**Background**

Growers on terraced, wet or broken fields need granules spread and crops sprayed where no tractor can go. We want an agricultural spraying drone, battery-powered, here with a granule hopper and spreader fitted. We supply it to a large farm-machinery manufacturer, which sells it under its own name and reopens our price every year.

**Goals**

- Carry 25 kg of granules of 0.5 to 5 mm in at least 30 L, and empty them within a minute.
- Keep the spraying equipment on board. A 20 L tank with its own pumps takes the hopper's place.
- Run on a 52.2 V pack. Hover fully loaded on 6.5 kW or less, for at least 5 minutes.
- Give at least 1.8 times the loaded weight in thrust.
- Weigh 32 kg with battery and empty hopper.
- Fold without tools to 1.2 x 0.8 x 0.95 m, for a pickup bed. It must not take off with an arm unlocked.
- Let one person change the battery without tools.
- Survive a jammed spreader without damage to its drive.

**Constraints**

- 20,000 a year. This is a middle-priced product, and cost matters at each price round.
- Ready to fly, it fits a 3 m square pad.
- With a full hopper it stands on a 15 degree slope and takes landings of 3 g.
- It works in fertiliser dust and spray, and is hosed down daily.
- The maker builds light farm machinery and can pay for tooling at this volume. It has no composite workshop, and its deburring tumbler takes no long sheet blanks.

**Design reasoning**

**What 25 kg asks of four rotors**

I start from the loaded mass. My parts tally gives about 35 kg empty with the battery, an estimate to be weighed, so I size for 60 kg, or 590 N.

Hover power depends on disc area. Four 1,270 mm propellers sweep 5.07 m². The ideal power is 590^1.5 / √(2 x 1.225 x 5.07) = 4.1 kW. At 70% rotor and 88% drive efficiency that is 6.6 kW from the pack. Propellers of 1 m would need 8.4 kW by the same sum. Much larger ones would not fit the 3 m pad, because the aircraft already spans about 2.6 x 2.7 m. Six or eight rotors would add motors, controllers and folds to a product whose price is reopened yearly.

Each rotor is driven directly by a 4,600 W outer-rotor motor. At 70% its thrust is (2 x 1.225 x 1.27 x 3,220²)^(1/3) = 318 N, against 147 N in loaded hover. I estimate 1,770 rpm for that hover, so the torque is 1,450 W / 185 rad/s = 7.8 N m of the motor's rated 10. At full power and 2,600 rpm it is 17 N m of a 20 N m peak. The shaft is 17 mm and runs in two 6003 bearings.

The pack has 14 cells of 15.5 Ah, or 0.81 kWh. Four motors at full power take 4 x 4,600 W / 52.2 V = 352 A, or about 400 A with their losses. That is the connector's peak rating, but the cells bear only 25 x 15.5 = 387 A, so each controller caps its motor's supply at 90 A. That is 360 A in all, or 90% of full power, and leaves 27 A for everything else.

**Arms that fold, and do not ring**

A fold about a level pin would put all the lift on the latch: 318 N x 0.69 m over a 66 mm lever is 3.3 kN. I stand the 10 mm pin nearly upright, so that pin and fork take the lift. If its two bushes took all of it, each would see 219 N m / 45 mm = 4.9 kN, or 44 MPa. Each fork ear's 3.4 kN, 9.6 mm from the bush's middle, would then bend the pin: 33 N m / 98 mm³ = 337 MPa, while 304 stainless yields at 205. The pin must be of hardened stainless, such as 17-4 PH.

The pins lean 6 degrees, so the front arms fold back under the rear ones. This costs something: at full thrust the lean gives the rear arms about 20 N m toward opening. With up to 20 N m of motor reaction, the latch must hold 40 N m / 66 mm = 606 N. A jaw hooks behind a catch on the frame. A handle and strut lock it 1 mm past dead centre, a spring keeps them there, and a plunger pins the handle. A sensor at each jaw tells the controller whether that jaw is shut.

The tubes are bought carbon, 38 mm outside. The rear arm has 580 mm free beyond its socket and about 3.1 kg at its end. With a 3 mm wall at 90 GPa it would resonate near 24 Hz, inside the hover band of 22 to 30 Hz. A stiffer tube has to climb through the whole band, and hinge and socket give as well. So I go below it: a 1.5 mm wall in a quasi-isotropic lay-up of 50 GPa. EI is 1,435 N m², and √(3 x 1,435 / 0.58³ / 3.1) / 2π = 13.4 Hz. Stress at the socket is 184 N m / 1,510 mm³ = 122 MPa. The shorter front arm has the same wall and lay-up. With a 3 mm wall at 90 GPa, and the give of hinge and socket, I estimate that it would resonate at 25 to 28 Hz, inside the hover band. With the softer tube and 455 mm free it comes to about 13.4 x (580 / 455)^1.5 = 19 Hz.

**A hopper that drops between two beams**

One casting round hopper, battery and four hinges would need a very large die. I use two cast trays, front and rear, joined by two 25 x 50 mm aluminium beams. The beams' inner faces are 305 mm apart, and the hopper's 292 mm waist drops between them onto three 50 kg load cells. These weigh what is left. The battery stands behind the hopper and the avionics sit in the nose. The battery has a handle, lifts out of a guide once one plunger is pulled, and plugs in as it drops.

Each landing loop is one bent 20 x 1.5 mm tube. Its rail passes about 71 mm above the ground beside the spreader disc, whose vanes end at 61 mm, so granules leave underneath. The rear feet carry about two thirds of the weight. At 3 g each sees 580 N, about 70 mm outside its bracket: 41 N m / 375 mm³ = 109 MPa.

**Getting granules out, and surviving a lump**

The gate uncovers two sectors of about 1,580 mm² each. For 4 mm granules about 1,170 mm² of each is useful: 2 x 1,170 mm² x 0.43 m/s x 750 kg/m³ is 45 kg/min. Flinging that from a 100 mm radius at 1,300 rpm takes 1.0 N m, and the geared motor gives 1.8. It sits in front and drives the disc by belt. That leaves the space over the disc to the outlets.

A stirrer turns at 1/14 of the disc's speed. If it jams, the motor could put 1.8 x 14 = 25 N m through a gearbox rated for 5. A current limit cannot guard it, because 5 / 14 = 0.36 N m is less than the disc's own load. A 1.2 mm coiled pin therefore drives the stirrer's hub. It shears at 650 N x 4 mm = 2.6 N m, and the disc goes on spreading. A 1.5 mm pin would shear at 4.2 N m, or 5.0 if it is 20% strong, which leaves the gearbox no margin.

The gate's servo gives about 3.6 N m at the gate, or 80 N on a granule trapped 45 mm out.

The two atomizers hang under the rear motors, with valves and hoses. A flow meter at the rear carries the tank's couplings.

**Making, wiring and building it**

At 20,000 a year dies pay. Frames, arm roots and motor housings are die-cast A380, with draft, and are machined only at mating faces, holes and threads. Covers, funnel and blades are moulded in glass-filled nylon, mostly with 2.5 mm walls, and the nose in PC-ABS. The hopper is blow-moulded HDPE. The frame's lids and the nose deck are blanked from 5052 sheet. The two longest flat blanks have their edges brushed, since the tumbler will not take them. Bearings, gearboxes, sensors and carbon tubes are bought.

Rear arms are fed straight from the power board. Two trunks run forward in ducts under the beams to the front arms and the avionics. Leads run inside the arm tubes, with slack in the trays for folding. Boards on 52 V sit behind gaskets and split seals; the trays are wet, and drain.

Motors, arms, battery and spreader are built on the bench. Then frames and beams are bolted, arms pinned, legs, lids and nose fitted, and leads plugged in before the boxes close. Hopper, spreader, propellers and battery go on last, so they also come off first.

**Check against the brief**

- 25 kg in 30 L: met on volume, at about 35 L; the load cells have reserve, as 3 g of granules put about 27 kg on the front one's 50, besides hopper and spreader.
- Empty within a minute: about 33 s at 45 kg/min, or 38 s at 40 kg/min for 5 mm granules; to be tested with damp granules.
- Spraying equipment on board, tank in place of the hopper: atomizers, valves and meter are provided; tank and pumps are still to be drawn, and the change-over is to be tested.
- 6.5 kW hover: 6.6 kW estimated, so missed by a little until the excess mass below is saved and a test says otherwise.
- 5 minutes: 0.81 kWh / 6.6 kW = 7.4 minutes to empty; to be tested.
- Thrust 1.8: with the cap each rotor gives 318 x 0.9^(2/3) = 296 N, and 296 / 147 = 2.0; to be tested.
- 32 kg: missed, by about 3 kg. The same excess spoils the hover power. Lighter cells, motors and castings must save it, since flight time and thrust have some to give; at 57 kg the hover takes about 6.6 x (57 / 60)^1.5 = 6.1 kW, only 6% inside the limit, so it is still to be measured.
- Folded size: met only as drawn, at about 0.83 x 0.79 x 0.85 m with the blades laid clear of the hopper. With each pair of blades parallel it would be 0.88 m wide, so the front arms' outer blades are folded 5 degrees further in. Their broad middle is then the widest place: 352 mm out to the pivot, 7 mm of lean and 37 mm of blade make 396 mm a side. That spares only 4 mm, which a blade 1.3 degrees out uses up, so a rest on each front arm must set these two blades' angle.
- Take-off lock: missed. A sensor at each arm sees its jaw, but not the plunger, so the aircraft could take off with a handle unpinned. A second sensor at each arm must see the plunger seated before the controller allows take-off; that adds four leads. The sensor's seat beside the moving handle, and its lead's way over the fold and through the sealed ports, have to be worked out. The interlock is then to be tested.
- Battery change without tools: one plunger and a handle serve it; the pull on its plug is to be tested.
- Jam: the pin shears at 2.6 N m, or 3.1 if it is 20% strong, against the gearbox's 5; to be tested. Whether so thin a pin still stirs damp granules is to be tested too. A jammed disc is not covered: the motor's peak pulls the belt with 2.5 N m / 11.5 mm = 217 N of its 220. Its driver must be limited to 1.8 N m, or 157 N, and the shock in its gears worked out.
- 3 m pad: met, at 2.6 x 2.7 m.
- 15 degree slope: met. Half the track is 208 mm and the centre of mass is near 0.5 m, so it tips at about 22 degrees.
- 3 g landing: 109 MPa in the leg, which yields at about 240; one side landing first could double it, so that has to be worked out; brackets and frame to be tested.
- Hosing and dust: to be tested.
- Price: not costed; parts and dies must be before release.

There are weak spots. The front arms' 19 Hz lies close under the hover band. Their ends carry no atomizer and are to get lighter motors, which raises that, so a tap test on the first airframe must show them below the band's 22 Hz, or their lay-up must be softer. Glass-filled nylon blades are cheap but soft when moist, and their roots need a fatigue test. A new shear pin means taking off the spreader and its funnel. At 12,000 rpm an atomizer motor's 0.07 N m flings only about 3 L/min, so heavier spraying means a slower disc and coarser drops.

The model that follows has neither the plunger sensors, hardened hinge pins and blade rests nor the lighter cells, motors and castings yet. I hold its release for all of them, and first for the plunger sensors and hinge pins, since a failed arm drops 60 kg.

design.py (build123d, millimetres) builds the pieces and their assembly, and ends with product, the parts list, where each made piece names the folder of its shop programs. Part 1 of 5:

FILE: design.py
"""Agricultural quadcopter, 20 L class, with its granule hopper and spreader fitted. The nose points to -y."""

import math
from collections import namedtuple
from functools import cache

from build123d import *


WALL = 2.5  # mouldings and light castings
DRAFT = 1
INSIDE_R, OUTSIDE_R, RIB_R = WALL / 2, 1.5 * WALL, 0.8  # of mouldings: where two walls meet, and at the root of a rib
EDGE_BREAK = 0.3  # of brushed blanks
STOCK = 0.6  # left on castings for machining
GASKET_T, GASKET_GAP, THIN_T, THIN_GAP = 3, 1.9, 2, 1.3  # foam seals, free and squeezed
SEAL_SQUEEZE = 0.7  # of a rubber cable seal in its port, a side

# Centre frame, in the deck's coordinates; the deck is pitched nose up
DECK_Z, DECK_PITCH = 428, 11
FRAME_HALF, FRAME_WALL, FRAME_RIBS = 28, 3, (-116, -72, 0, 72, 116)
FRAME_FLOOR = FRAME_WALL - FRAME_HALF
BEAM_X, BEAM_W, BEAM_H, BEAM_WALL = 165, 25, 50, 2
BEAM_FRONT, BEAM_REAR = -270, 150
TONGUE_HALF, TONGUE_LONG, TONGUE_HOLES, TONGUE_WEB, TONGUE_BLEND = 22.9, 44, (14, 36), (8, 6), 3  # web: at the root, and between the bolts
BEAM_BOLTS = [BEAM_FRONT + y for y in TONGUE_HOLES] + [BEAM_REAR - y for y in TONGUE_HOLES]
BAY_HALF, BAY_STEP, BAY_REAR = 104, 214, 281  # battery bay
DUCT_FRONT, DUCT_REAR, DUCT_H, DUCT_WALL, DUCT_FIN = -205, 85, 20, 1.5, 18
DUCT_SCREWS, DUCT_SCREW_Z = (-165, 45), -15
CELL_BOLTS, CELL_BOLT_Z, CELL_TIP, CRUSH_D = (10, 30), 14, (186, 75), 7  # side load cells
BEARER, BEARER_SCREW_X, FRONT_CELL, FRONT_CELL_H = (100, 30, 4), 32, (0, BEAM_FRONT + TONGUE_HOLES[1]), 13
NOSE_DECK_SCREWS = [(x, y) for x in (-72, 72) for y in (-350, -286)]
BOX_BOLTS = [(x, y) for x in (-100, 100) for y in (-308, -285)]
BOX_PORT, PORT_D = (38, -299), 25  # cable ways
GUIDE_SCREWS = [(-60, 183), (60, 183), (-70, 258), (70, 258)]
POWER_Y = 182  # power board and battery socket
POWER_COVER_SCREWS = [(side * x, y) for side in (-1, 1) for x, y in ((129, 180), (98, 219))]
POWER_PORT, HOSE_PORT, HOSE_PORT_D, LAMP_PORT, LAMP_PORT_D = (107, 195), (135, 197), 18, (146, -319), 10  # cable ways
FRONT_DRAIN, REAR_DRAINS, BAY_DRAIN, DRAIN_D = (130, -279), [(96, 248), (158, 225)], (60, 263), 6  # low in the trays and the battery bay
POWER_COVER, TRUNK_Y, TRUNK_Z, TRUNK_PORT_D, REAR_OUTLET, REAR_OUTLET_D = (246, 62, 48), 172, -45, 24, (60, -58), 16
LID_T, FRONT_LID_X, FRONT_LID_SCREWS, REAR_LID_SCREWS = 1.5, 125, [(150, -282), (222, -306)], [(120, 162), (197, 165)]
METER_Y, METER_TAIL, REAR_RADAR_Y, HANGER_X, HANGER_Z = 234, (40, 9, -24), 268, 28, -35
PLUNGER_X, PLUNGER_Y, PLUNGER_Z, GUIDE_HOLE, CATCH_HOLE, CATCH_BUSH = 74, BAY_REAR + 5, -6, 11, 6.5, 8.5

# Arm folds, in the root's coordinates: x along the arm, y toward the side that it folds to
Span = namedtuple("Span", "root heading rise length wall fold")  # the tubes' wall and lay-up keep the arms' bending modes below the rotors' hover speeds
FRONT = Span(root=(222, -370), heading=-29, rise=-1, length=565, wall=1.5, fold=117)
REAR = Span(root=(185, 225), heading=38, rise=1, length=690, wall=1.5, fold=125)
ARM_SLOPE = 12  # of the tube against the deck
PIN_Y, PIN_D, FOLD_LEAN, BARREL_D, BARREL_END = 36, 10, 6, 23, 16.2
BARREL_POCKET = (243, -331.5)  # on the deck: cores the thick side of a front barrel
SLEEVE_D, SLEEVE_LONG, SLEEVE_FLANGE = 12, 11, (18, 1)  # flanged composite bush 10 x 12 x 12
BRACE_T, FOLD_PORT_D, FOLD_PANEL, BUNG_LONG = 5.5, 28, 4, 10
FACE_T, FACE_GAP, STOP_AT = 5.5, 0.6, (-20, 21)  # the open stop is a screw, which sets how hard the latch draws
STOP_TIP, STOP_NUT = -FACE_GAP - (STOP_AT[1] - 2) * math.tan(math.radians(DRAFT)), FACE_T + (STOP_AT[0] + 4) * math.tan(math.radians(DRAFT))
FORK_IN, FORK_OUT, EAR_BACK, EAR_FRONT, FORK_RELIEF = 29.2, 35, -12, 17, 5
SOCKET_D, SOCKET_LONG, SOCKET_COLLAR, TUBE_START, ROOT_BOLT_X, ROOT_PAD = 45, 110, 22, 24, 99, 24
FACE_SIDE, CATCH_BACK, CATCH_OUT = -26, -14, -34
LATCH_Z, LATCH_T, LATCH_PIN = -10, 6, 5  # over-centre latch
JAW_PIVOT, JAW_KNEE, STRUT_KNEE, STRUT_PIVOT = (22, -34), (30, -45), (51, -37.7), (80, -30)
HANDLE_T, HANDLE_GAP, HANDLE_BACK, HANDLE_NOSE, HANDLE_STOP, HANDLE_TAIL = 1.5, LATCH_T + 0.8, -53, 24, 31.8, 112
HANDLE_SIDE = [(HANDLE_STOP, -50.6, 0.8), (HANDLE_NOSE, -50.6, 4), (HANDLE_NOSE, -39.5, 4), (36, -39.5, 3), (47, -32, 4), (69, -29, 5), (70, -43, 3), (HANDLE_TAIL, -46, 2)]
HANDLE_LINE = [(y, z * HANDLE_GAP / 2) for y, z in ((-25, -1), (HANDLE_BACK, -1), (HANDLE_BACK, 1), (-25, 1))]
LATCH_OPEN, TOOTH_X, STRUT_NOSE_Y = 60, CATCH_BACK + 0.05, HANDLE_BACK + 0.05
STRUT_NOSE_BEVEL = HANDLE_T  # clears the radii inside the handle's bends
SAFETY_AT, SAFETY_SEAT, SAFETY_PIN, SAFETY_TRAVEL = (63, -36), 6, 4, 5  # a spring plunger pins the shut handle to the strut
SPRING_X, SPRING_D, SPRING_WIRE, SPRING_SEAT, SPRING_LONG = 8, 7, 1, -22, 16
SENSOR_X, SENSOR_OUT, SENSOR_LONG, SENSOR_WALL = -20, 1.6, 17, 3.8  # lock sensor, 0.9 from the shut jaw's tooth
STUD_BALL, STUD_REACH, STUD_SUNK, KEEPER_HOLE = 8, 17, 2, 12  # folded, a ball stud on the root bolt snaps into a rubber socket
KEEPER_T, KEEPER_W, KEEPER_FOOT, KEEPER_STEP, KEEPER_SCREWS = 3, 24, -23, 14, (-5, -16)
TUBE_D, TUBE_PAST = 38, 23
SUPPLY_LANE, HOSE_LANE, LEAD_LANE = (0, 7), (-1, -9), (8, -5)  # (y, z) in the tube, past the root bolt

# Motor pod, about the point where the rotor's axis meets the tube's
POD_X, POD_R, POD_SPLIT, POD_TOP, POD_BOTTOM = 10, 71, 1, 36, -32
SADDLES, CLAMP_Y, CLAMP_THREAD, CAP_EAR = (-41, 18), 26, 14, -7
CLAMP_SCREWS = [(x, y) for x in SADDLES for y in (-CLAMP_Y, CLAMP_Y)]
CROSS_BOLT_X, CROSS_BOLT_Z, GUARD_SCREW_R = -8, -23, 20
GUARD_VENTS, GUARD_VENT_D = [(46, y) for y in (17, -17)], 22
MOTOR_SCREW_R, PHASE_R, PHASE_ANGLE, PHASE_PORT_D = 32, 36, 25, 16
PHASE_SOCKET_H, PHASE_PLUG_H, PHASE_PIN_R = 13, 16, 4
STATOR_D, STATOR_H, STATOR_BORE, STATOR_Z = 100, 28, 44, 22
BASE_R, BASE_RIM, HUB_TOP = 56, 21, 50
RING_D, RING_Z, RING_H = 113, 22, 33.5
RING_SEAT, RING_SCREW_R = RING_D - 0.1, 53.5  # the bell is shrunk on, and stays tight when 70 K warmer
BEARING_6003, BEARING_Z = (17, 35, 10, 22.8), (6, 38)  # bore, outside, width, inner ring
BEARING_SEAT, SPACER_LONG = BEARING_6003[1] - 0.02, BEARING_Z[1] - BEARING_Z[0] - BEARING_6003[2]  # N7
COVER_D = BEARING_6003[1] - 0.35
COVER_FLAT = COVER_D / 2 - 0.5  # keeps the gate's scar off the bore
SHAFT_D, SHAFT_END, SHAFT_HEAD, CLIP_GROOVE = 17, 2.5, (22, 3), (16.2, 1.1)  # DIN 471 groove
WAVE_WASHER_OD, WAVE_WASHER_ID, WAVE_WASHER_T, WAVE_WASHER_HIGH = 24, 17.2, 0.25, 0.9  # preloads the bearings
BELL_R, BELL_LIP, BELL_HUB, BELL_ROOF, BELL_TOP, BELL_BORE = 72, 47, 48.9, 59, 64, 16.96

# Propeller
PROP_R, PIVOT_X, CLAMP_T, EYE_D, EYE_H, WASHER_T = 635, 48, 4, 38, 10, 1
HUB_H = EYE_H + 2 * WASHER_T
PROP_SCREWS = [(x, y) for x in (-13, 13) for y in (-16, 16)]
BLADE_LAND, BLADE_FOLD, BLADE_TUCK = 0.8, 120, 5  # tuck: of the front arms' outer blades, for the folded width
PIVOT_D, PIVOT_LONG, EYE_BORE = 10, 19.5, 14  # a bronze bush in the eye turns on a plain sleeve through both clamps
FLUTES, FLUTE_END = [(15.5, -7.5, -0.3), (18, 0, 1), (15.5, 7.5, 1.2)], 70  # core the shank from below: start, y, roof
# From the pivot: station, leading edge, trailing edge, pitch, thickness, rise
BLADE = [(6, 15, -15, 0, 9.4, 0), (24, 15.5, -15.5, 0, 9.4, 0), (44, 17, -18, 3, 8.6, 0), (75, 22, -29, 13, 6.4, 1), (115, 26, -39, 19, 6.7, 2),
         (170, 27, -41, 17, 6.7, 4), (240, 25, -38, 15, 6.7, 7), (320, 22, -33, 13, 6.6, 11), (400, 18, -28, 11, 6.4, 15),
         (470, 15, -23, 10, 5.6, 19), (525, 12, -20, 9, 4.2, 23), (565, 8, -17, 8, 2.8, 26), (PROP_R - PIVOT_X, 1, -15, 8, 1.8, 28)]

# Speed controller: x along the tube, z away from its axis
ESC_FROM_ROTOR, ESC_L, ESC_W = 158, 140, 70
ESC_UNDER, ESC_SEAM, ESC_TOP, ESC_FIN = 20, 22.5, 45, 7
ESC_RIM, ESC_WINDOW_D = ESC_SEAM + THIN_GAP, 12
ESC_STRAP_X, ESC_SCREW_Y, STRAP_EAR, ESC_PORT_D = 64.5, 24.5, -5, 24
LENS_X, LENS_L, LENS_SCREW_Y, LENS_WALL = -78, 15, 20, 2
ESC_BOARD, ESC_BOARD_HOLES = (118, 62), (110, 54)
GAP_PAD, GAP_PAD_X, PAD_T = (36, 44, 2.5), 32.5, 2  # behind the bridge; the board squeezes it by a fifth
BOARD_T = 1.6

# Atomizer: z = 0 under the motor guard
STALK_D, STALK_WALL, STALK_BEND, STALK_TURN = 18, 1.5, 36, 45
STALK_TOP, STALK_FOOT, STALK_CRANK, STALK_STRAIGHT = -2, -132, -52, 30
STALK = [(0, 0, STALK_TOP), (0, 0, STALK_TOP - STALK_STRAIGHT), (STALK_CRANK, 0, STALK_FOOT + STALK_STRAIGHT), (STALK_CRANK, 0, STALK_FOOT)]
STALK_GRIP, STALK_PIN, STALK_FLANGE, VALVE_SCREWS = 16, 8, 4, (-4, 12)
VALVE_TAIL, VALVE_Z, VALVE_OUT = 22, -86, 20
SPINNER_SCREW_X, SPINNER_CEILING, SPINNER_RIM, FEED_X, FEED_D = 15.3, -3, -28, 34, 8
FEED, FEED_BEND, FEED_WALL = [(FEED_X, 0, -2), (FEED_X, 0, -38), (12, 0, -46.5)], 14, 1
SPRAY_R, SPRAY_HUB, SPRAY_LID, SPRAY_FLOOR = 33, -44, -54, -58.5

# Landing gear
LEG_D, LEG_WALL, LEG_BEND, LEG_SPLAY = 20, 1.5, 60, 7.5
Leg = namedtuple("Leg", "seat turn drop rake long bar")
FRONT_LEG = Leg(seat=(152, -345), turn=0, drop=76, rake=-19, long=528, bar=160)
REAR_LEG = Leg(seat=(162, 202), turn=-51, drop=94, rake=28, long=434, bar=124)
KNEES = [(202, -293, 78), (202, 96, 82)]
BRACKET_T, BRACKET_H, BRACKET_SCREW_X, LEG_BOLT_Z = 5, 42, 21, -28
BAR_D, BAR_WALL, BAR_GAP = 14, 1, 12
TEE_BOLTS, TEE_FACE, SLIT, BAR_BOLT_X, BAR_BOLT_Z = [(19, 13), (21, -13)], 4.5, 0.5, 31, 10.5
LAMP_DOWN, LAMP_SCREW_X = 122, 16
PAD_WALL, PAD_ARC = 2.5, 36

# Nose: half outlines (x, y, corner radius) at each height
NOSE_SEAM, NOSE_ROOF, CHIN_Z = 462, 571, 396
NOSE_INSIDE_R = 2  # under the roof, whose corners are blunt
NOSE_RIM = [(55, -522, 16), (170, -440, 12), (170, -416, 12), (138, -392, 12)]
NOSE = [(NOSE_SEAM, NOSE_RIM + [(139.5, -350, 60), (138, -258, 14)]),
        (518, [(53, -520, 16), (168, -439, 12), (168, -417, 12), (136.5, -393, 12), (138, -350, 60), (136.5, -259.5, 14)]),
        (544, [(49, -505, 16), (160, -435, 10), (160, -416, 10), (135, -393, 12), (136.5, -350, 60), (135, -260.5, 14)]),
        (NOSE_ROOF, [(42, -484, 16), (84, -446, 12), (98, -415, 12), (107, -390, 40), (128, -352, 12), (128, -268, 14)])]
CHIN = [(NOSE_SEAM, NOSE_RIM + [(120, -342, 12)]),
        (425, [(48, -506, 16), (128, -446, 12), (132, -422, 12), (120, -394, 12), (112, -343, 12)]),
        (CHIN_Z, [(36, -462, 16), (76, -436, 12), (86, -416, 12), (88, -392, 12), (86, -345, 12)])]
NOSE_NOTCH = [(-370, NOSE_SEAM - 1), (-250, NOSE_SEAM - 1), (-250, 510), (-358, 531)]  # (y, z): the frame passes here
CAMERA_WINDOW = (50, 64, -484)  # width, length, middle
NOSE_SCREWS = [(-80, -446), (80, -446), (-78, -384), (78, -384)]
SHEET_T, SHEET_R, SHELF_Y = 2, 2, -368  # the nose deck bends level here
RADAR_Y, RADAR_D, RADAR_TOP, RADOME_SCREW_X, RADOME_EAR, RADAR_SCREW_X = -429, 80, 716, 49, 4, 22
ANTENNA_AT, ANTENNA_H, ANTENNA_SCREW_Y = (106, -314), 90, 24
VISION_SCREWS = {"upper": (30, -473), "lower": (30, -400)}
CAMERA_AT, CAMERA_HALF, TILT_MOTOR = (0, -478, 434), 16, (24, 16)  # tilt motor: diameter, length
CRADLE_X, CRADLE_T = 21, 1.5
CAMERA_BOLTS = [(52, CAMERA_AT[1] + y) for y in (-5, 7)]
SHELF_PORT, AERIAL_PORT, FLIGHT_PORT_X, ROOF_PORT_Y, DECK_PORT_D = (72, -414), (102, -402), 94, -477, 18  # cable ways
RADIO_Y, RADIO_SCREW_X = -388, 48
COMPASS_AT, PLUG_SLOT = (-46, -478), (12, 6)  # the compass lies far from the supply leads; a camera's plug passes the slot
FLIGHT_Y, FLIGHT_BOARD, FLIGHT_BOARD_HOLES, DAMPER_H = -320, (90, 64), (80, 54), 8

# Electronics box: z forward from its back wall, y up from the floor
BOX_BACK, BOX_DEEP, BOX_HALF, BOX_LOW, BOX_LID = -195, 130, 120, 334, 11
BOX_EARS = [(x, y) for x in (-129, 129) for y in (350, 436)]
BOX_BOARD_Y, BOX_BOSS, BOX_INLET = 386, 11, (405, 72)
LINK_AT, LINK_LONG = (103, 110), 92  # the radio link's two antennas hang from the floor: x, z
COUPLING_D, COUPLING_LONG = 22, 40  # the payload's plug, under the floor
HUB_BOARD, HUB_BOARD_HOLES = (160, 84), (150, 74)
PAYLOAD_BOARD, PAYLOAD_BOARD_HOLES = (130, 76), (120, 66)
POWER_BOARD, POWER_BOARD_HOLES, POWER_BOARD_Z = (150, 52), (100, 42), -38

# Sockets on the boards, seen from the side of their parts
POLE_Y = 5.1  # of a power lead from the signal lead between the two
ESC_SUPPLY_X, ESC_PHASE_X, ESC_LANE_X, PHASE_Y, PHASE_PAD_Y = -9, 9, 3.3, 5, 8
POWER_SOCKETS = {"arm": (64, POWER_Y - POWER_PORT[1]), "trunk": (64, POWER_Y - TRUNK_Y), "lock": (38, -19), "valve": (27, -19), "atomizer": (14, -19), "meter": (20, 19), "radar": (36, 19)}
HUB_SOCKETS = {"arm": (BOX_PORT[0], 31), "trunk": (64, BOX_INLET[0] - BOX_BOARD_Y), "avionics": (12, 33), "lock": (32, 14), "lamp": (45, 14), "payload": (0, -12)}
PAYLOAD_SOCKETS = {"side cell": (46, -26), "front cell": (28, -26), "supply": (0, -HUB_SOCKETS["payload"][1]), "spreader": (-16, 26), "gate": (16, 26)}
FLIGHT_SOCKETS = {"supply": (30, 10), "radio": (32, -10), "tilt": (26, -24), "ground": (9, -24), "radar": (-32, -10), "compass": (-26, -24), "stereo": (-9, -24)}

# Leads in the ports' split seals: (x, y, diameter). Every port passes its leads' plugs before its seal goes in.
SUPPLY_LEADS = [(POLE_Y, 0, 6), (0, 0, 4), (-POLE_Y, 0, 6)]
FRONT_PORT_LEADS = {"lock": (-3, -8, 3), "lamp": (3, -8, 3), "avionics": (0, 8, 5), "link": (6.5, 6.5, 2.5)}
REAR_PORT_LEADS, REAR_SUPPLY_X = {"lock": (5, 7, 3), "valve": (7.5, 1.5, 3), "atomizer": (6, -5, 4)}, -3
INLET_LEADS = {"side cell": (3, 7, 3), "front cell": (-3, 7, 3)}
OUTLET_LEADS = {"meter": (-3, 0, 3), "radar": (3, 0, 3)}

# Battery, behind the hopper
BATTERY_Y, BATTERY_Z, BATTERY, BATTERY_LID, BATTERY_LID_WALL = 216, -19, (180, 104, 240), 22, 3
BATTERY_EARS = [(x, y) for x in (-98, 98) for y in (-30, 30)]
CELLS, CELLS_Z, GRIP_X, GRIP_H, GRIP_D, GRIP_BEND = (169, 93, 198), 20, 55, 38, 10, 20
CELL_PAD, CELL_PAD_GAP, CELL_PLATE_T = (100, 40, 6), 4, 2  # foam, free and squeezed
PLUNGER_THREAD, PLUNGER_TRAVEL = 17, 5  # index plunger M10x1
GUIDE_H, SOCKET, MANAGER = 130, (72, 18), (150, 84, 14)
SOCKET_FLANGE, SOCKET_SCREW_X, PLUG_FLANGE, PLUG_GAP, PLUG_FLOAT, GUIDE_PIN_X = (100, 30), 44, (84, 28), 2.1, 1, 31
BLADES_X, BLADE_HOLE = (-24, -16, -8, 0, 8, 16, 24), 4.5  # three blades a pole, and the data contacts

# Hopper, 35 L: each flat of its left half by three points, anticlockwise from outside
HOPPER_R, HOPPER_HALF, HOPPER_TOP, LEDGE_Z, WAIST_HALF = 14, 205, 690, 36, 146
BEARER_Z = LEDGE_Z - BEARER[2]
HOPPER_FRONT, HOPPER_REAR, WAIST_FRONT, WAIST_REAR, HOPPER_BLEND = -243, 144, -184, 104, 4
HOPPER_SLOPES = [((205, -200, 575), (205, 110, 628), (95, 60, 690)),  # shoulder
                 ((0, -243, 590), (100, -243, 590), (0, -80, 690)),  # brow
                 ((0, 82, 690), (100, 82, 690), (0, 185, 600)),  # back
                 ((150, -243, 500), (205, -170, 500), (205, -170, 600)),  # front corner
                 ((205, 122, 440), (165, 152, 440), (205, 146, 600))]  # rear corner
FUNNEL_SLOPES = [((64, -100, 282), (64, 0, 282), (146, 0, 376)), ((0, -152, 282), (50, -152, 282), (0, -192, 320)),
                 ((50, 64, 282), (0, 64, 282), (0, 96, 372)), ((72, -190, 300), (146, -60, 300), (146, -60, 400))]
NECK_HALF, NECK_FRONT, NECK_R, NECK_END = 62.5, -150, 30, 248
NECK_SCREWS, NECK_SCREW_Z = (-100, 15), 261
FILL_Y, FILL_D, FILL_TOP, BEAD_Z, BEAD = 4, 124, 710, 701, 0.8
SIEVE_T, SIEVE_Z, SIEVE_PITCH, SEAL_GAP = 1.5, 686, 14, 2

# Spreader, about the z axis
PLATE_Z, PLATE_T, CASE_HALF, CASE_Z, SPOUT_Z, COLLAR_TOP = 146, 2, 66, 118, 90, 273
PLATE_TOP = PLATE_Z + PLATE_T
DRIVE_Y, DRIVE_R, HOOD_TOP, HOOD_PORT_D = -201, 46, 240, 8  # belt GT3 474-3M on two pulleys of 24 teeth
CASE_PLAN = [(DRIVE_R, DRIVE_Y - DRIVE_R, 44), (DRIVE_R + 4, -110, 20), (CASE_HALF, -62, 20), (CASE_HALF, CASE_HALF, 34)]
FUNNEL_SCREWS = [(x, y) for x in (-48, 48) for y in (-48, 48)]
HOOD_SCREWS = [(-34, DRIVE_Y + 38), (34, DRIVE_Y + 38)]
DISC_GUARD_SCREWS = [(0, -27), (0, 27)]
GATE_Z, GATE_T, GATE_R, GATE_TRAVEL, OUTLET_R, OUTLET_X = 144.3, 1.5, 58, 80, 53, 19
SEAT_TOP, SEAT_Z = GATE_Z - 0.2, GATE_Z - 2.2  # the gate runs on a seat that shuts the drive off from the granules
MODULE, GATE_TEETH, PINION_TEETH = 1.5, 80, 40
PINION_Y, PINION_Z, PINION_WEB, HORN_SCREW_R, ACTUATOR_SCREW_X = -MODULE * (GATE_TEETH + PINION_TEETH) / 2, 141.3, 2.5, 7, 38
BEARING_608, SPINDLE_BEARING_Z = (8, 22, 7, 12.5), 93
BEARING_688, BEARING_FLANGE, SHIM_T = (8, 16, 5, 10.6), (18, 1.1), 1
PLATE_BEARING_Z = PLATE_TOP + BEARING_FLANGE[1] - BEARING_688[2]
REDUCER_D, REDUCER_H, REDUCER_FOOT, REDUCER_STUDS, REDUCTION = 36, 26, 3, [(0, -24), (0, 24)], 14  # the stirrer turns at 93 rpm at most
STIRRER_Z, STIRRER_HUB, STIRRER_PLAY = PLATE_TOP + REDUCER_H + 2, (15, 11), 0.3  # hub: diameter, across its flats
OUTPUT_D, OUTPUT_LONG, OUTPUT_THREAD, OUTPUT_LEAD_IN = 8, 19, 10.5, 0.4  # the reducer's output shaft
STIRRER_HUB_TOP, STIRRER_WASHER = OUTPUT_LONG - STIRRER_PLAY, (4.3, 12, 1)  # washer ISO 7093 M4
SHEAR_PIN_D, SHEAR_PIN_BORE, SHEAR_PIN_LONG, SHEAR_PIN_Z = 1.2, 0.7, 14, 6  # coiled pin ISO 8750, which breaks if the stirrer jams
SPINDLE_D, SPINDLE_COLLAR, SPINDLE_FLAT, SPINDLE_ENDS, SPINDLE_FLATS = 8, 11, 3, (51, 158), (65, 150)
PULLEY_D, PULLEY_H, BELT_W = 22.16, 20.2, 9
PULLEY_Z = PLATE_BEARING_Z - SHIM_T - PULLEY_H
BELT_Z = PULLEY_Z + 1.8
DRIVE_SCREW_R, BELT_SLACKEN, BELT_TAKE_UP = 17.5, 3, 1
DRIVE_SCREWS = [(x * DRIVE_SCREW_R / math.sqrt(2), y * DRIVE_SCREW_R / math.sqrt(2)) for x in (-1, 1) for y in (-1, 1)]
STIRRER_HALF, STIRRER_W, STIRRER_TIP, STIRRER_ANGLE = 30, 18, 24, 50
DISC_R, DISC_Z, VANE_H, GUARD_FLAT_R, DISC_GUARD_R, BAFFLE_R, BAFFLE_ARC = 100, 48, 10, 62, 135, 160, 110

# Standard parts: head diameter, head height, socket
CAP_HEAD = {2: (3.8, 2, 1.5), 3: (5.5, 3, 2.5), 4: (7, 4, 3), 5: (8.5, 5, 4)}  # ISO 4762
BUTTON_HEAD = {3: (5.7, 1.65, 2), 4: (7.6, 2.2, 2.5), 5: (9.5, 2.75, 3), 6: (10.5, 3.3, 4), 8: (14, 4.4, 5)}  # ISO 7380
PAN_HEAD = {2.9: (5.5, 2.4), 4.2: (8, 3.5)}
LOCK_NUT = {3: (5.5, 2.4, 4), 4: (7, 3.2, 5), 5: (8, 4.7, 6.2), 8: (13, 6.8, 9.2)}  # ISO 10511: flats, hexagon, height
PITCH = {2: 0.4, 3: 0.5, 4: 0.7, 5: 0.8, 6: 1, 8: 1, 10: 1, 22: 1.5}  # from M8 on, the fine threads of sensors, antennas, plunger and payload socket
PILOT = {2.9: 2.3, 4.2: 3.3}
LONG_BOSS = 17  # covers the tip of a 4.2 x 19 screw that passes one wall

DECK = Pos(0, 0, DECK_Z) * Rot(-DECK_PITCH, 0, 0)
FLIP = Rot(180, 0, 0)
UP, DOWN, LEFT, RIGHT, AHEAD, BACK = (0, 0, 1), (0, 0, -1), (1, 0, 0), (-1, 0, 0), (0, -1, 0), (0, 1, 0)
CUT = Mode.SUBTRACT


# ---------------------------------------------------------------- features

def slope(angle):
    return math.tan(math.radians(angle))


def polar(r, angle, about=(0, 0)):
    return about[0] + r * math.cos(math.radians(angle)), about[1] + r * math.sin(math.radians(angle))


def ring_of(r, count=4, first=45, about=(0, 0)):
    return [polar(r, first + 360 * k / count, about) for k in range(count)]


def pair(x, y=0):
    return [(-x, y), (x, y)]


def spot(place, *point):
    return (place * Pos(*point)).position


def way(place, direction):
    return spot(place, *direction) - place.position


def facing(point, direction):
    """A place whose z axis points in that direction."""
    return Plane(origin=point, z_dir=direction).location


def rounded_path(points, radii, closed=False):
    """Straights and arcs through corner points."""
    points, corners = [Vector(p) for p in points], []
    for k, (p, r) in enumerate(zip(points, radii)):
        if not r:
            corners.append([p])
            continue
        a, b = (points[k - 1] - p).normalized(), (points[(k + 1) % len(points)] - p).normalized()
        half = math.radians(a.get_angle(b)) / 2
        corners.append([p + a * (r / math.tan(half)), p + (a + b).normalized() * (r / math.sin(half) - r), p + b * (r / math.tan(half))])
    edges = []
    for here, there in zip(corners, corners[1:] + corners[:closed]):
        if len(here) == 3:
            edges.append(Edge.make_three_point_arc(*here))
        edges.append(Edge.make_line(here[-1], there[0]))
    return Wire(edges)


def outline(points, z=0, plane=Plane.XY):
    """A sketch through corners (x, y) or (x, y, radius)."""
    return Face(rounded_path([plane.from_local_coords((p[0], p[1], z)) for p in points], [p[2] if len(p) > 2 else 0 for p in points], True))


def oblong(w, h, r=0, at=(0, 0)):
    return [(at[0] + i * w / 2, at[1] + j * h / 2, r) for i, j in ((1, -1), (1, 1), (-1, 1), (-1, -1))]


def both_sides(half):
    return list(half) + [(-p[0], *p[1:]) for p in reversed(half)]


def inset(points, by):
    """An anticlockwise outline moved inward, by one size or by one for each side."""
    by, moved = by if isinstance(by, list) else [by] * len(points), []
    for k, p in enumerate(points):
        here = Vector(*p[:2])
        a, b = (here - Vector(*points[k - 1][:2])).normalized(), (Vector(*points[(k + 1) % len(points)][:2]) - here).normalized()
        turn, mean = a.cross(b).Z, (by[k - 1] + by[k]) / 2
        to = here + (Vector(-a.Y - b.Y, a.X + b.X) * (mean / (1 + a.dot(b))) if abs(turn) < 0.7 else (b * by[k - 1] - a * by[k]) / turn)
        moved.append((to.X, to.Y, max(p[2] - math.copysign(mean, turn), 0.5) if len(p) > 2 and p[2] else 0))
    return moved


def lofted(rows, mode=Mode.ADD, plane=Plane.XY):
    """Flats and blends through rows (height, outline)."""
    return loft([outline(points, z, plane) for z, points in rows], ruled=True, mode=mode)


def edges_at(builder, z):
    """The edges that lie level at a height."""
    return builder.edges().filter_by(lambda edge: all(abs((edge @ share).Z - z) < 0.01 for share in (0, 0.5, 1)))


def break_edges(builder):
    """Rounds a flat blank's outline on both sides, as the deburring brushes leave it."""
    under, *_, upper = builder.faces().sort_by(Axis.Z)
    fillet(under.outer_wire().edges() + upper.outer_wire().edges(), EDGE_BREAK)


def dished(rows, radius, mode=Mode.ADD):
    """A loft whose last row is a floor with a rounded edge."""
    with BuildPart(mode=Mode.PRIVATE) as dish:
        lofted(rows)
        fillet(edges_at(dish, rows[-1][0]), radius)
    add(dish.part, mode=mode)


def prism(points, z0, z1, mode=Mode.ADD, plane=Plane.XY):
    return extrude(outline(points, z0, plane), z1 - z0, dir=plane.z_dir, mode=mode)


def drafted(points, z0, z1, angle=DRAFT, mode=Mode.ADD, plane=Plane.XY):
    """An extrusion that narrows from z0 to z1."""
    return lofted([(z0, points), (z1, inset(points, abs(z1 - z0) * slope(angle)))], mode, plane)


def drafted_both(points, z0, z1, angle=DRAFT, mode=Mode.ADD, plane=Plane.XY):
    """An extrusion that narrows both ways from a parting at 0."""
    return lofted([(z, inset(points, abs(z) * slope(angle))) for z in (z0, 0, z1)], mode, plane)


def ribs(lines, thick, z0, z1, angle=DRAFT):
    """Ribs of one length, each from a point to a point."""
    with BuildPart(mode=Mode.PRIVATE) as rib:
        drafted(oblong(math.dist(*lines[0]), thick), z0, z1, angle)
    add([Pos((a[0] + b[0]) / 2, (a[1] + b[1]) / 2) * Rot(0, 0, math.degrees(math.atan2(b[1] - a[1], b[0] - a[0]))) * rib.part for a, b in lines])


def spokes(r0, r1, count, first=0, sweep_back=0):
    return list(zip(ring_of(r0, count, first), ring_of(r1, count, first - sweep_back)))


def turned(profile, mode=Mode.ADD, at=Location(), arc=360):
    """A revolve of corners (radius, z) about the z axis of a place."""
    return revolve(at * outline(profile, plane=Plane.XZ), Axis(at.position, way(at, UP)), arc, mode=mode)


def posts(points, d, z0, z1, angle=0, mode=Mode.ADD, at=Location()):
    """Round bosses or holes, d across at z0 and narrowing toward z1."""
    with BuildPart(mode=Mode.PRIVATE) as post:
        turned([(0, z0), (d / 2, z0), (d / 2 - abs(z1 - z0) * slope(angle), z1), (0, z1)])
    add([at * Pos(*p) * post.part for p in points], mode=mode)


def disc(d, z0, z1, angle=0, mode=Mode.ADD, at=Location()):
    posts([(0, 0)], d, z0, z1, angle, mode, at)


def screw_bosses(points, d, mouth, root, lead=1):
    """Cored bosses for thread-forming screws, with a wider lead; the root lies 1 inside the wall."""
    inward = math.copysign(1, root - mouth)
    posts(points, 2 * d + 0.4, mouth, root, -0.6)
    posts(points, PILOT[d] + 2 * lead * slope(0.6), mouth, root - inward, 0.6, CUT)
    posts(points, d + 0.6, mouth, mouth + inward * lead, 0.6, CUT)


Hole = namedtuple("Hole", "place d depth kind", defaults=["drill"])  # it runs down the place's z axis; drill, ream, tap or blind tap


def drill(holes):
    cutters = []
    for place, d, depth, kind in holes:
        profile = [(0, 0), (d / 2, 0), (d / 2, -depth), (0, -depth)]
        if kind == "blind tap":
            core, floor = (d - PITCH[d]) / 2, -depth - 3 * PITCH[d]
            profile[3:] = [(core, -depth), (core, floor), (0, floor - core * slope(31))]
        with BuildPart(mode=Mode.PRIVATE) as cutter:
            turned(profile, at=place)
        cutters.append(cutter.part)
    add(cutters, mode=CUT)


def bent_tube(points, radius, d, wall=0):
    path = rounded_path(points, [0] + [radius] * (len(points) - 2) + [0])
    with BuildSketch(Plane(origin=points[0], z_dir=Vector(points[1]) - Vector(points[0]))) as section:
        Circle(d / 2)
        if wall:
            Circle(d / 2 - wall, mode=CUT)
    return sweep(section.sketch, path)


def strip(line, thick, radius):
    """The edge view of a bent sheet that lies to the left of the line."""
    points, near, far = [Vector(p) for p in line], [], []
    runs = [(b - a).normalized() for a, b in zip(points, points[1:])]
    for p, a, b in zip(points, runs[:1] + runs, runs + runs[-1:]):
        turn, q = a.cross(b).Z, p + Vector(-a.Y - b.Y, a.X + b.X) * (thick / (1 + a.dot(b)))
        bent = abs(turn) > 1e-6
        near.append((p.X, p.Y, bent * (radius + thick * (turn > 0))))
        far.append((q.X, q.Y, bent * (radius + thick * (turn < 0))))
    return near + far[::-1]


def room(rows, wall, past=1):
    """The rows inside a bowl whose first row is its rim and whose last is its floor."""
    down, inner = math.copysign(1, rows[-1][0] - rows[0][0]), []
    for k, (z, points) in enumerate(rows):
        (z0, a), (z1, b) = rows[max(k - 1, 0)], rows[min(k + 1, len(rows) - 1)]
        shift, by = -past if k == 0 else -wall if k == len(rows) - 1 else 0, []
        for i in range(len(points)):
            j = (i + 1) % len(points)
            side = (Vector(*points[j][:2]) - Vector(*points[i][:2])).normalized()
            lean = side.cross(Vector(*b[i][:2]) + Vector(*b[j][:2]) - Vector(*a[i][:2]) - Vector(*a[j][:2])).Z / 2 / abs(z1 - z0)
            by.append(wall * math.hypot(1, lean) + shift * lean)
        inner.append((z + down * shift, inset(points, by)))
    return inner


def bowl(rows, wall=WALL):
    lofted(rows)
    lofted(room(rows, wall), CUT)


def cup(points, rim, floor, angle=DRAFT):
    return [(rim, points), (floor, inset(points, abs(floor - rim) * slope(angle)))]


def flatted(d, flat, z0, z1, mode=Mode.ADD, at=(0, 0), angle=0):
    """A round with one flat, that far from its axis on +x."""
    with BuildSketch(Plane((*at, z0))) as section:
        Circle(d / 2)
        with Locations((flat + d / 2, 0)):
            Rectangle(d, d, mode=CUT)
    return extrude(section.sketch, z1 - z0, taper=angle, mode=mode)


def gear_teeth(teeth, numbers, first, backlash=0.15):
    """Involute flanks, 20 degrees, as three points each, anticlockwise."""
    pitch = MODULE * teeth / 2
    base, flanks = pitch * math.cos(math.radians(20)), []
    involute = lambda r: math.tan(a := math.acos(min(base / r, 1))) - a
    half = lambda r: math.degrees((math.pi * MODULE / 2 - backlash) / (2 * pitch) + involute(pitch) - involute(r))
    radii = [pitch - 1.25 * MODULE, pitch, pitch + MODULE]
    for k in numbers:
        flanks += [[polar(r, first + 360 * k / teeth + side * half(r)) for r in radii[::-side]] for side in (-1, 1)]
    return flanks


def toothed(flanks, hub=()):
    with BuildSketch() as wheel:
        with BuildLine():
            for flank, after in zip(flanks, flanks[1:]):
                ThreePointArc(*flank)
                Line(flank[-1], after[0])
            ThreePointArc(*flanks[-1])
            Polyline(flanks[-1][-1], *hub, flanks[0][0])
        make_face()
    return wheel.sketch


ALONG_X, ALONG_Y = Rot(0, 90, 0), Rot(-90, 0, 0)


# ---------------------------------------------------------------- centre frame

def hinge_place(span, side=1):
    """A fold on the deck; side is 1 on the left. Rear left and front right roots lie upside down."""
    return Pos(side * span.root[0], span.root[1]) * Rot(0, 0, 90 - side * (90 - span.heading)) * Rot(180 * (span.rise == side), 0, 0)


def root_place(span, side=1):
    """The pin leans, so that the front arms fold under the rear ones."""
    return hinge_place(span, side) * Pos(0, FACE_SIDE) * Rot(-side * FOLD_LEAN, 0, 0) * Pos(0, -FACE_SIDE)


def tube_place(side=1):
    return Rot(0, side * ARM_SLOPE, 0) * Rot(side * FOLD_LEAN, 0, 0)


def pin_place(span, side):
    return root_place(span, side) * Pos(0, PIN_Y) * Rot(180 * (span.rise == side), 0, 0)


def folded_tube(span, side=1):
    return root_place(span, side) * Pos(0, PIN_Y) * Rot(0, 0, span.fold) * Pos(0, -PIN_Y) * tube_place(side)


def frame_end(span):
    """The frame's outline round the left fold, from the latch to the side that the folded arm lies along."""
    beside = polar(8.7, span.fold - 90, (0, PIN_Y))
    corners = [(-52, FACE_SIDE, 6), (-FACE_GAP, FACE_SIDE, 4), (-FACE_GAP, PIN_Y - 7, 0), (*beside, 0), (*polar(40, span.fold, beside), 8)]
    return [(*tuple(spot(hinge_place(span), x, y))[:2], r) for x, y, r in corners]


def frame_plan(span):
    if span is FRONT:
        return both_sides(frame_end(FRONT) + [(BEAM_X + 25, BEAM_FRONT, 8)])
    return both_sides([(BEAM_X + 25, BEAM_REAR, 8)] + frame_end(REAR)[::-1] + [(BAY_HALF, BAY_STEP, 4), (BAY_HALF, BAY_REAR, 14)])


def leg_seat(leg, side=1):
    return Pos(side * leg.seat[0], leg.seat[1], -FRAME_HALF) * Rot(0, 0, side * leg.turn)


def leg_screws(leg):
    return [tuple(spot(leg_seat(leg, side), x, 0))[:2] for side in (1, -1) for x in (-BRACKET_SCREW_X, BRACKET_SCREW_X)]


@cache
def tongue(high=TONGUE_HALF):
    """Plugs into a side beam"""
    with BuildPart() as plug:
        (root, web), r, first = (t / 2 for t in TONGUE_WEB), TONGUE_BLEND, TONGUE_HOLES[0]
        drafted_both(both_sides([(root + r + 1.5, -2), (root + r + 1.5, -0.6), (root, 0.2, r), (root, first), (web, first + 2), (web, TONGUE_LONG - 4)]), -high, high)
        flank = [(-2, -high - r - 1), (-0.9, -high - r - 1), (-0.2, 0.1 - high, r), (r + 1, 0.3 - high)]
        prism(flank + [(y, -z, *more) for y, z, *more in flank[::-1]], 0.6 - root, root - 0.6, plane=Plane.YZ)  # blends its top and bottom into the wall
        half = BEAM_W / 2 - BEAM_WALL - 0.15
        drafted_both(both_sides([(half, -2), (half, TONGUE_LONG - 2), (half - 3, TONGUE_LONG + 2)]), -2, 2, 3)
        for y in TONGUE_HOLES:
            turned([(0, -high), (6, -high), (6.5, 0), (6, high), (0, high)], at=Pos(0, y))
            turned([(0, -high), (3.3, -high), (2.75, 0), (3.3, high), (0, high)], CUT, Pos(0, y))
    return plug.part


EAR_ROOM = [(EAR_BACK - 2, FACE_SIDE - 4), (24, FACE_SIDE - 4), (24, PIN_Y + 20), (EAR_BACK - 2, PIN_Y + 20, 16)]


def barrel_middle(pin):
    """In the parting, midway between the barrel's two ends."""
    return Vector(pin.position.X, pin.position.Y)


def oblique(pin, rounds, mode=Mode.ADD):
    """Cones from circle to circle (place, diameter)."""
    loft([Face(Wire.make_circle(d / 2, Plane(at.position, way(pin, LEFT), way(at, UP)))) for at, d in rounds], ruled=True, mode=mode)


def barrel_core(pin, end, more=0):
    """Each half of the die cores its end of the leaning bore, upright."""
    mouth = pin * Pos(0, 0, end * FRAME_HALF)
    lean = mouth.position - pin.position
    return [(mouth, SLEEVE_D - 0.6 + more), (Pos(pin.position + Vector(lean.X, lean.Y) * 0.6), SLEEVE_D - 4 + more)]


def lid_screws(span):
    return [(side * x, y) for side in (1, -1) for x, y in (FRONT_LID_SCREWS if span is FRONT else REAR_LID_SCREWS)]


def tall_bosses(span):
    return lid_screws(span) + NOSE_DECK_SCREWS * (span is FRONT)

def frame_tray(span, leg):
    """What both frames have: a tray with a hinge barrel, a catch and a fold stop at each end."""
    plan = frame_plan(span)
    drafted_both(plan, -FRAME_HALF, FRAME_HALF)
    with BuildPart(mode=Mode.PRIVATE) as hollow:
        drafted(inset(plan, FRAME_WALL - 0.2), FRAME_HALF + 1, FRAME_FLOOR, 1.3)
        for side in (1, -1):
            barrel = barrel_middle(pin_place(span, side))
            disc(BARREL_D + 0.2, 0, -FRAME_HALF, -1, CUT, Pos(barrel))
            brace = Vector(side * BEAM_X, BEAM_FRONT if span is FRONT else BEAM_REAR) - barrel  # takes the arm's bending to the side beam
            drafted(oblong(brace.length + 6, BRACE_T, at=(brace.length / 2 + 3, 0)), FRAME_FLOOR, FRAME_HALF + 1, DRAFT, CUT, Plane(barrel, brace, UP))
            fillet(hollow.edges().sort_by_distance(barrel + brace * 0.96 + Vector(side * 5, 0))[0], 1.5)  # the sharp nook between brace and wall
            if span is REAR:  # a boss backs the upper bush, and the floor steps up over the root's ear
                disc(BARREL_D + 0.2, 0, FRAME_HALF + 1, 2, CUT, Pos(barrel))
                drafted(inset(EAR_ROOM, -FRAME_WALL), side * (FRAME_HALF - FRAME_WALL), side * 42, -8, CUT, Plane(root_place(span, side)))
    add(hollow.part, mode=CUT)
    for side in (1, -1):
        root, pin = root_place(span, side), pin_place(span, side)
        drafted(EAR_ROOM, side * FRAME_HALF, side * 42, -8, CUT, Plane(root))
        oblique(pin, [(pin * Pos(0, 0, -FRAME_HALF), BARREL_END), (Pos(barrel_middle(pin)), BARREL_D), (pin * Pos(0, 0, FRAME_HALF), BARREL_END)])
        for end in (1, -1):
            oblique(pin, barrel_core(pin, end), CUT)
        catch = [(CATCH_BACK, FACE_SIDE + 2), (CATCH_BACK, CATCH_OUT, 1), (CATCH_BACK + 4, CATCH_OUT, 1), (CATCH_BACK + 9, FACE_SIDE + 2)]
        drafted_both(catch, -18, 18, 0.6, plane=Plane(hinge_place(span, side)))
        folded = folded_tube(span, side)
        stop = spot(folded, 30, 0) + way(folded, LEFT).cross(Vector(UP)).normalized() * (span.rise * side * (SOCKET_D / 2 + 2.8))
        turned([(0, -24), (2.6, -24), (3.05, 0), (2.6, 24), (0, 24)], at=Pos(stop.X, stop.Y))
    if span is FRONT:  # low ribs, which the cables pass over
        ribs([((x, plan[0][1] + 2), (x, BEAM_FRONT - 2)) for x in FRAME_RIBS], 3, FRAME_FLOOR - 1, -10, 1.5)
    posts(leg_screws(leg), 10.5, FRAME_FLOOR - 1, FRAME_FLOOR + 9, 2)
    posts(leg_screws(leg), 3.6, FRAME_FLOOR + 9, FRAME_FLOOR, 3, CUT)
    posts(tall_bosses(span), 12.5, FRAME_FLOOR - 1, FRAME_HALF, 1.5)
    posts(tall_bosses(span), 7.6, -FRAME_HALF, FRAME_HALF - 8, 1.5, CUT)


def floor_holes(points, d, kind="drill", start=-FRAME_HALF, depth=14):
    return [Hole(Pos(x, y, start) * FLIP, d, depth, kind) for x, y in points]


def sensor_seat(span, side):
    return hinge_place(span, side) * facing((SENSOR_X, FACE_SIDE, side * LATCH_Z), AHEAD)


PLUNGER_SEAT = facing((PLUNGER_X, PLUNGER_Y, PLUNGER_Z), BACK)


def frame_holes(span):
    holes = floor_holes(leg_screws(FRONT_LEG if span is FRONT else REAR_LEG), 5, "tap") + [Hole(Pos(x, y, FRAME_HALF), 4, 13, "tap") for x, y in tall_bosses(span)]
    holes += floor_holes(pair(*(BOX_PORT if span is FRONT else POWER_PORT)), PORT_D, start=FRAME_FLOOR - 14)
    for side in (1, -1):
        holes += [Hole(pin_place(span, side) * Pos(0, 0, FRAME_HALF), SLEEVE_D, 2 * FRAME_HALF, "ream"),
                  Hole(root_place(span, side) * ALONG_X, FOLD_PORT_D, 5), Hole(sensor_seat(span, side), 8, 5, "tap")]
    if span is FRONT:
        return holes
    return (holes + floor_holes(POWER_COVER_SCREWS, 4, "tap") + floor_holes(GUIDE_SCREWS + hangers(), 4, "tap", HANGER_Z, 11)
            + floor_holes(board_holes(POWER_BOARD_HOLES, POWER_Y), 3, "tap", POWER_BOARD_Z)
            + floor_holes(pair(SOCKET_SCREW_X, POWER_Y), 3.4, depth=FRAME_WALL) + [Hole(PLUNGER_SEAT, 10, 10, "tap")])


def hangers():
    return [(x, y) for y in (METER_Y, REAR_RADAR_Y) for x in (-HANGER_X, HANGER_X)]


def board_holes(pattern, y=0):
    return [p[:2] for p in oblong(*pattern, at=(0, y))]


def make_front_frame(cast=False):
    with BuildPart() as frame:
        frame_tray(FRONT, FRONT_LEG)
        with Locations(pair(BEAM_X, BEAM_FRONT)):
            add(tongue())
        with Locations((0, BEAM_FRONT)):  # carries the front load cell
            add(tongue(BEARER_Z - FRONT_CELL_H))
        posts(BOX_BOLTS, 5.8, FRAME_FLOOR, -FRAME_HALF, 3, CUT)
        posts(pair(*BARREL_POCKET), 3.8, -FRAME_HALF, -9, 1.6, CUT)
        posts(pair(*LAMP_PORT), LAMP_PORT_D, -FRAME_HALF, FRAME_FLOOR, -3, CUT)
        posts(pair(*FRONT_DRAIN), DRAIN_D, -FRAME_HALF, FRAME_FLOOR, -3, CUT)
        if not cast:
            drill(frame_holes(FRONT))
    return frame.part


def make_rear_frame(cast=False):
    with BuildPart() as frame:
        frame_tray(REAR, REAR_LEG)
        with Locations([Pos(x, BEAM_REAR) * Rot(0, 0, 180) for x in (-BEAM_X, BEAM_X)]):
            add(tongue())
        posts(POWER_COVER_SCREWS, 9, FRAME_FLOOR - 1, FRAME_FLOOR + 7, 2)
        posts(GUIDE_SCREWS + hangers(), 9.5, 1 - FRAME_HALF, HANGER_Z, 2)
        posts(board_holes(POWER_BOARD_HOLES, POWER_Y), 7.5, 1 - FRAME_HALF, POWER_BOARD_Z, 2)
        drafted_both(oblong(20, 7, 2, (PLUNGER_X, PLUNGER_Y - 3.5)), PLUNGER_Z - 10, PLUNGER_Z + 10)  # gives the plunger its thread
        posts(pair(*HOSE_PORT), HOSE_PORT_D, -FRAME_HALF, FRAME_FLOOR, -3, CUT)
        posts([p for drain in (*REAR_DRAINS, BAY_DRAIN) for p in pair(*drain)], DRAIN_D, -FRAME_HALF, FRAME_FLOOR, -3, CUT)
        drafted(oblong(SOCKET[0] + 4, SOCKET[1] + 4, 3, (0, POWER_Y)), FRAME_FLOOR, -FRAME_HALF, 3, CUT)
        if not cast:
            drill(frame_holes(REAR))
    return frame.part


def frame_lid(span):
    """Closes a tray, round the roots' ears."""
    prism(inset(frame_plan(span), 0.6), 0, LID_T)
    for side in (1, -1):
        prism(inset(EAR_ROOM, -1), -2 * LID_T, 2 * LID_T, CUT, Plane(hinge_place(span, side)))
    posts(lid_screws(span), 4.5, 0, LID_T, mode=CUT)


def make_front_lid():
    with BuildPart() as lid:
        frame_lid(FRONT)
        split(bisect_by=Plane.YZ.offset(FRONT_LID_X))
    return lid.part


def make_rear_lid():
    with BuildPart() as lid:
        frame_lid(REAR)
        prism(battery_outline(FRAME_HALF - BATTERY_Z, WALL + 0.8), 0, LID_T, CUT, Plane((0, BATTERY_Y, 0)))
        break_edges(lid)
    return lid.part


def stud_ball(span):
    """Where the left arm's ball stud lies on the deck when the arm is folded."""
    ball = spot(folded_tube(span), ROOT_BOLT_X, ROOT_PAD + STUD_REACH)
    return Vector(*(round(size, 1) for size in ball))


def keeper_place(span, side):
    """The front keepers hang down, the rear ones stand up."""
    return Plane((0, stud_ball(span).Y, 0), (side, 0, 0), (0, 0, span.rise)).location


def keeper_seat(span):
    ball = stud_ball(span)
    return Pos(ball.X + STUD_SUNK, 0, abs(ball.Z)) * ALONG_X


def keeper_line(span):
    face, (x, _, z) = BEAM_X + BEAM_W / 2 + KEEPER_T, keeper_seat(span).position
    return [(face, KEEPER_FOOT), (face, KEEPER_STEP), (x, KEEPER_STEP), (x, z + KEEPER_HOLE - 1)]


def keeper(span):
    """Stands out from a side beam with the socket that holds a folded arm."""
    line = keeper_line(span)
    with BuildPart() as bracket:
        prism(strip(line, KEEPER_T, KEEPER_T), -KEEPER_W / 2, KEEPER_W / 2, plane=Plane.XZ)
        disc(KEEPER_HOLE, 0, -KEEPER_T, mode=CUT, at=keeper_seat(span))
        posts([(0, z) for z in KEEPER_SCREWS], 4.5, line[0][0] - KEEPER_T, line[0][0], mode=CUT, at=Plane.YZ.location)
    return bracket.part


def make_front_keeper():
    return keeper(FRONT)


def make_rear_keeper():
    return keeper(REAR)


def beam_holes():
    """Drilled through, so that one beam serves both sides."""
    across = [(y, CELL_BOLT_Z, CRUSH_D + 0.1) for y in CELL_BOLTS] + [(y, DUCT_SCREW_Z, PILOT[4.2]) for y in DUCT_SCREWS]
    across += [(stud_ball(span).Y, span.rise * z, PILOT[4.2]) for span in (FRONT, REAR) for z in KEEPER_SCREWS]
    return [Hole(Pos(0, y, BEAM_H / 2), 5.5, BEAM_H) for y in BEAM_BOLTS] + [Hole(Pos(BEAM_W / 2, y, z) * ALONG_X, d, BEAM_W) for y, z, d in across]


def make_side_beam():
    with BuildPart() as beam:
        with BuildSketch(Plane.XZ.offset(TONGUE_BLEND - BEAM_REAR)):
            RectangleRounded(BEAM_W, BEAM_H, BEAM_WALL + 1)
            RectangleRounded(BEAM_W - 2 * BEAM_WALL, BEAM_H - 2 * BEAM_WALL, 1, mode=CUT)
        extrude(amount=BEAM_REAR - BEAM_FRONT - 2 * TONGUE_BLEND)
        drill(beam_holes())
    return beam.part


def duct_section():
    """(x, z) under the beam, with a fin up its inner face: outside and hollow."""
    half, low = BEAM_W / 2, -DUCT_H
    return ([(half, low, 3), (half, 0, 1), (-half, 0), (-half, DUCT_FIN, 0.5), (-half - DUCT_WALL, DUCT_FIN, 0.5), (-half - DUCT_WALL, low, 3)],
            oblong(BEAM_W - DUCT_WALL, DUCT_H - 2 * DUCT_WALL, 1.5, (-DUCT_WALL / 2, low / 2)))


def duct_holes():
    half = (DUCT_SCREWS[1] - DUCT_SCREWS[0]) / 2
    return [Hole(facing((-BEAM_W / 2 - DUCT_WALL, y, DUCT_SCREW_Z + BEAM_H / 2), RIGHT), 4.5, DUCT_WALL) for y in (-half, half)]


def make_cable_duct():
    half = (DUCT_REAR - DUCT_FRONT) / 2
    with BuildPart() as duct:
        outside, hollow = duct_section()
        prism(outside, -half, half, plane=Plane.XZ)
        prism(hollow, -half, half, CUT, Plane.XZ)
        drill(duct_holes())
    return duct.part


# ---------------------------------------------------------------- arm folds

SOCKET_AXIS = Rot(0, 90 + ARM_SLOPE, 0)


def stop_seat(x, side):
    return Pos(x, STOP_AT[0], side * STOP_AT[1]) * ALONG_X


def root_holes(side=1):
    latch = [Hole(Pos(x, y, side * (LATCH_Z + 9)) * Rot(90 - side * 90, 0, 0), LATCH_PIN + 0.05, 18, "ream") for x, y in (JAW_PIVOT, STRUT_PIVOT)]
    return latch + [Hole(Pos(0, PIN_Y, FORK_OUT), PIN_D, 2 * FORK_OUT, "ream"), Hole(stop_seat(0, side) * FLIP, 5, FACE_T, "tap"),
                    Hole(tube_place(side) * Pos(ROOT_BOLT_X, ROOT_PAD, 0) * ALONG_Y, 5.5, 2 * ROOT_PAD)]


def socket_core():
    """What the die's slide forms: the tube's seat and the cable way."""
    r = TUBE_D / 2
    return [(0, -4), (16.5, -4), (r - 0.35, SOCKET_LONG), (0, SOCKET_LONG)]


@cache
def make_left_root(cast=False):
    r, side = SOCKET_D / 2, Plane.XZ  # the die opens along y
    with BuildPart() as root:
        collar = SOCKET_LONG - SOCKET_COLLAR
        turned([(0, -6), (r, -6), (r, collar), (r + 1, collar + 1), (r + 1, SOCKET_LONG - 1), (r, SOCKET_LONG), (0, SOCKET_LONG)], at=SOCKET_AXIS)
        split(bisect_by=Plane.YZ.offset(2))
        drafted_both([(-STOCK, -FORK_IN - 2), (FACE_T, -FORK_IN - 2), (FACE_T, FORK_IN + 2), (-STOCK, FORK_IN + 2)], 0.5 - r, 25, plane=side)
        drafted_both(oblong(5, 2 * FORK_IN + 4, at=(EAR_FRONT - 2.5, 0)), 0.5 - r, 12, plane=side)  # a second web ties the ears to the socket
        for z in (1, -1):
            ear = oblong(EAR_FRONT - EAR_BACK, FORK_OUT - FORK_IN + 3 * STOCK, at=((EAR_FRONT + EAR_BACK) / 2, z * (FORK_IN + FORK_OUT) / 2))
            drafted_both(ear, -PIN_Y - 12, 25, 0.75, plane=side)
        tip = [(EAR_BACK - 0.1, 0), (EAR_FRONT + 0.1, 0), (EAR_FRONT + 0.1, PIN_Y + 11.5, 16.5), (EAR_BACK - 0.1, PIN_Y + 11.5, 12)]
        extrude(outline(oblong(60, 30, at=(0, PIN_Y + 10)), -50) - outline(tip, -50), 100, dir=UP, mode=CUT)  # round ends
        drafted_both([(3, -34), (62, -34), (62, 7), (EAR_FRONT, 34), (3, 34)], -2, 2, 3, plane=side)  # gussets
        for x, y in (JAW_PIVOT, STRUT_PIVOT):  # two cheeks for each of the latch's pivots
            lofted([(0, oblong(14, 17, 2, (x, LATCH_Z))), (3 - y, oblong(12.4, 15.4, 2, (x, LATCH_Z))), (6 - y, oblong(6, 15.2, 2, (x, LATCH_Z)))], plane=side)
            drafted(oblong(20, LATCH_T + 0.9, at=(x, LATCH_Z)), 7 - y, r + 0.5, mode=CUT, plane=side)
        disc(12, 14, 28, 2, at=facing((SPRING_X, 0, LATCH_Z), AHEAD))
        disc(SPRING_D + 0.9, 28, -SPRING_SEAT, 2, CUT, facing((SPRING_X, 0, LATCH_Z), AHEAD))
        turned([(0, -ROOT_PAD), (6, -ROOT_PAD), (10, 0), (6, ROOT_PAD), (0, ROOT_PAD)], at=tube_place() * Pos(ROOT_BOLT_X, 0) * ALONG_Y)
        turned(socket_core(), CUT, SOCKET_AXIS)
        if not cast:
            prism(oblong(40, 2 * FORK_IN, at=(-20, 0)), -60, 60, CUT, side)  # the face that meets the frame
            prism(oblong(60, 2 * FORK_IN, FORK_RELIEF, (r + 30.5, 0)), -1, EAR_FRONT + 1, CUT, Plane.YZ)  # room for the barrel
            for z in (1, -1):
                prism(oblong(40, 10, at=(EAR_FRONT - 19, z * (FORK_OUT + 5))), -60, 60, CUT, side)
            disc(TUBE_D + 0.2, TUBE_START, SOCKET_LONG, mode=CUT, at=SOCKET_AXIS)  # 0.1 bond line
            drill(root_holes())
    return root.part


def make_right_root(cast=False):
    with BuildPart() as root:
        add(make_left_root(cast) if cast else make_left_root())
        mirror(about=Plane.XY, mode=Mode.REPLACE)
    return root.part


def hinge_pin_profile():
    r, end = (PIN_D - 0.03) / 2, 0.1 - 2 * FORK_OUT  # 0.1 short, so that its screw clamps the fork
    return [(0, end), (r - 0.5, end), (r, end + 0.5), (r, 0), (8, 0), (8, 2.5), (7.5, 3), (0, 3)]


def hinge_pin_holes():
    return [Hole(Pos(0, 0, hinge_pin_profile()[0][1]) * FLIP, 6, 13, "blind tap")]


def make_hinge_pin():
    with BuildPart() as pin:
        turned(hinge_pin_profile())
        drill(hinge_pin_holes())
    return pin.part


def make_wear_sleeve():
    bore, r, (flange, t) = PIN_D / 2, SLEEVE_D / 2, SLEEVE_FLANGE  # sold oversize: it takes its size from the reamed seat
    with BuildPart() as sleeve:
        turned([(bore, -SLEEVE_LONG), (r - 0.2, -SLEEVE_LONG), (r, 0.6 - SLEEVE_LONG), (r, 0), (flange / 2, 0), (flange / 2, t), (bore, t, 0.9)])
    return sleeve.part


JAW = [(-25, -27.5, 2), (-25, -42, 5), (4, -48, 10), (JAW_KNEE[0] + 6, -51, 5.5), (JAW_KNEE[0] + 5.5, -41, 4), (28, -27.5, 5), (15.5, -27.5, 4),
       (14, SPRING_SEAT - SPRING_LONG, 1), (3.5, SPRING_SEAT - SPRING_LONG, 1), (1, -35, 1), (TOOTH_X, -35, 0.8), (TOOTH_X, -27.5, 1)]
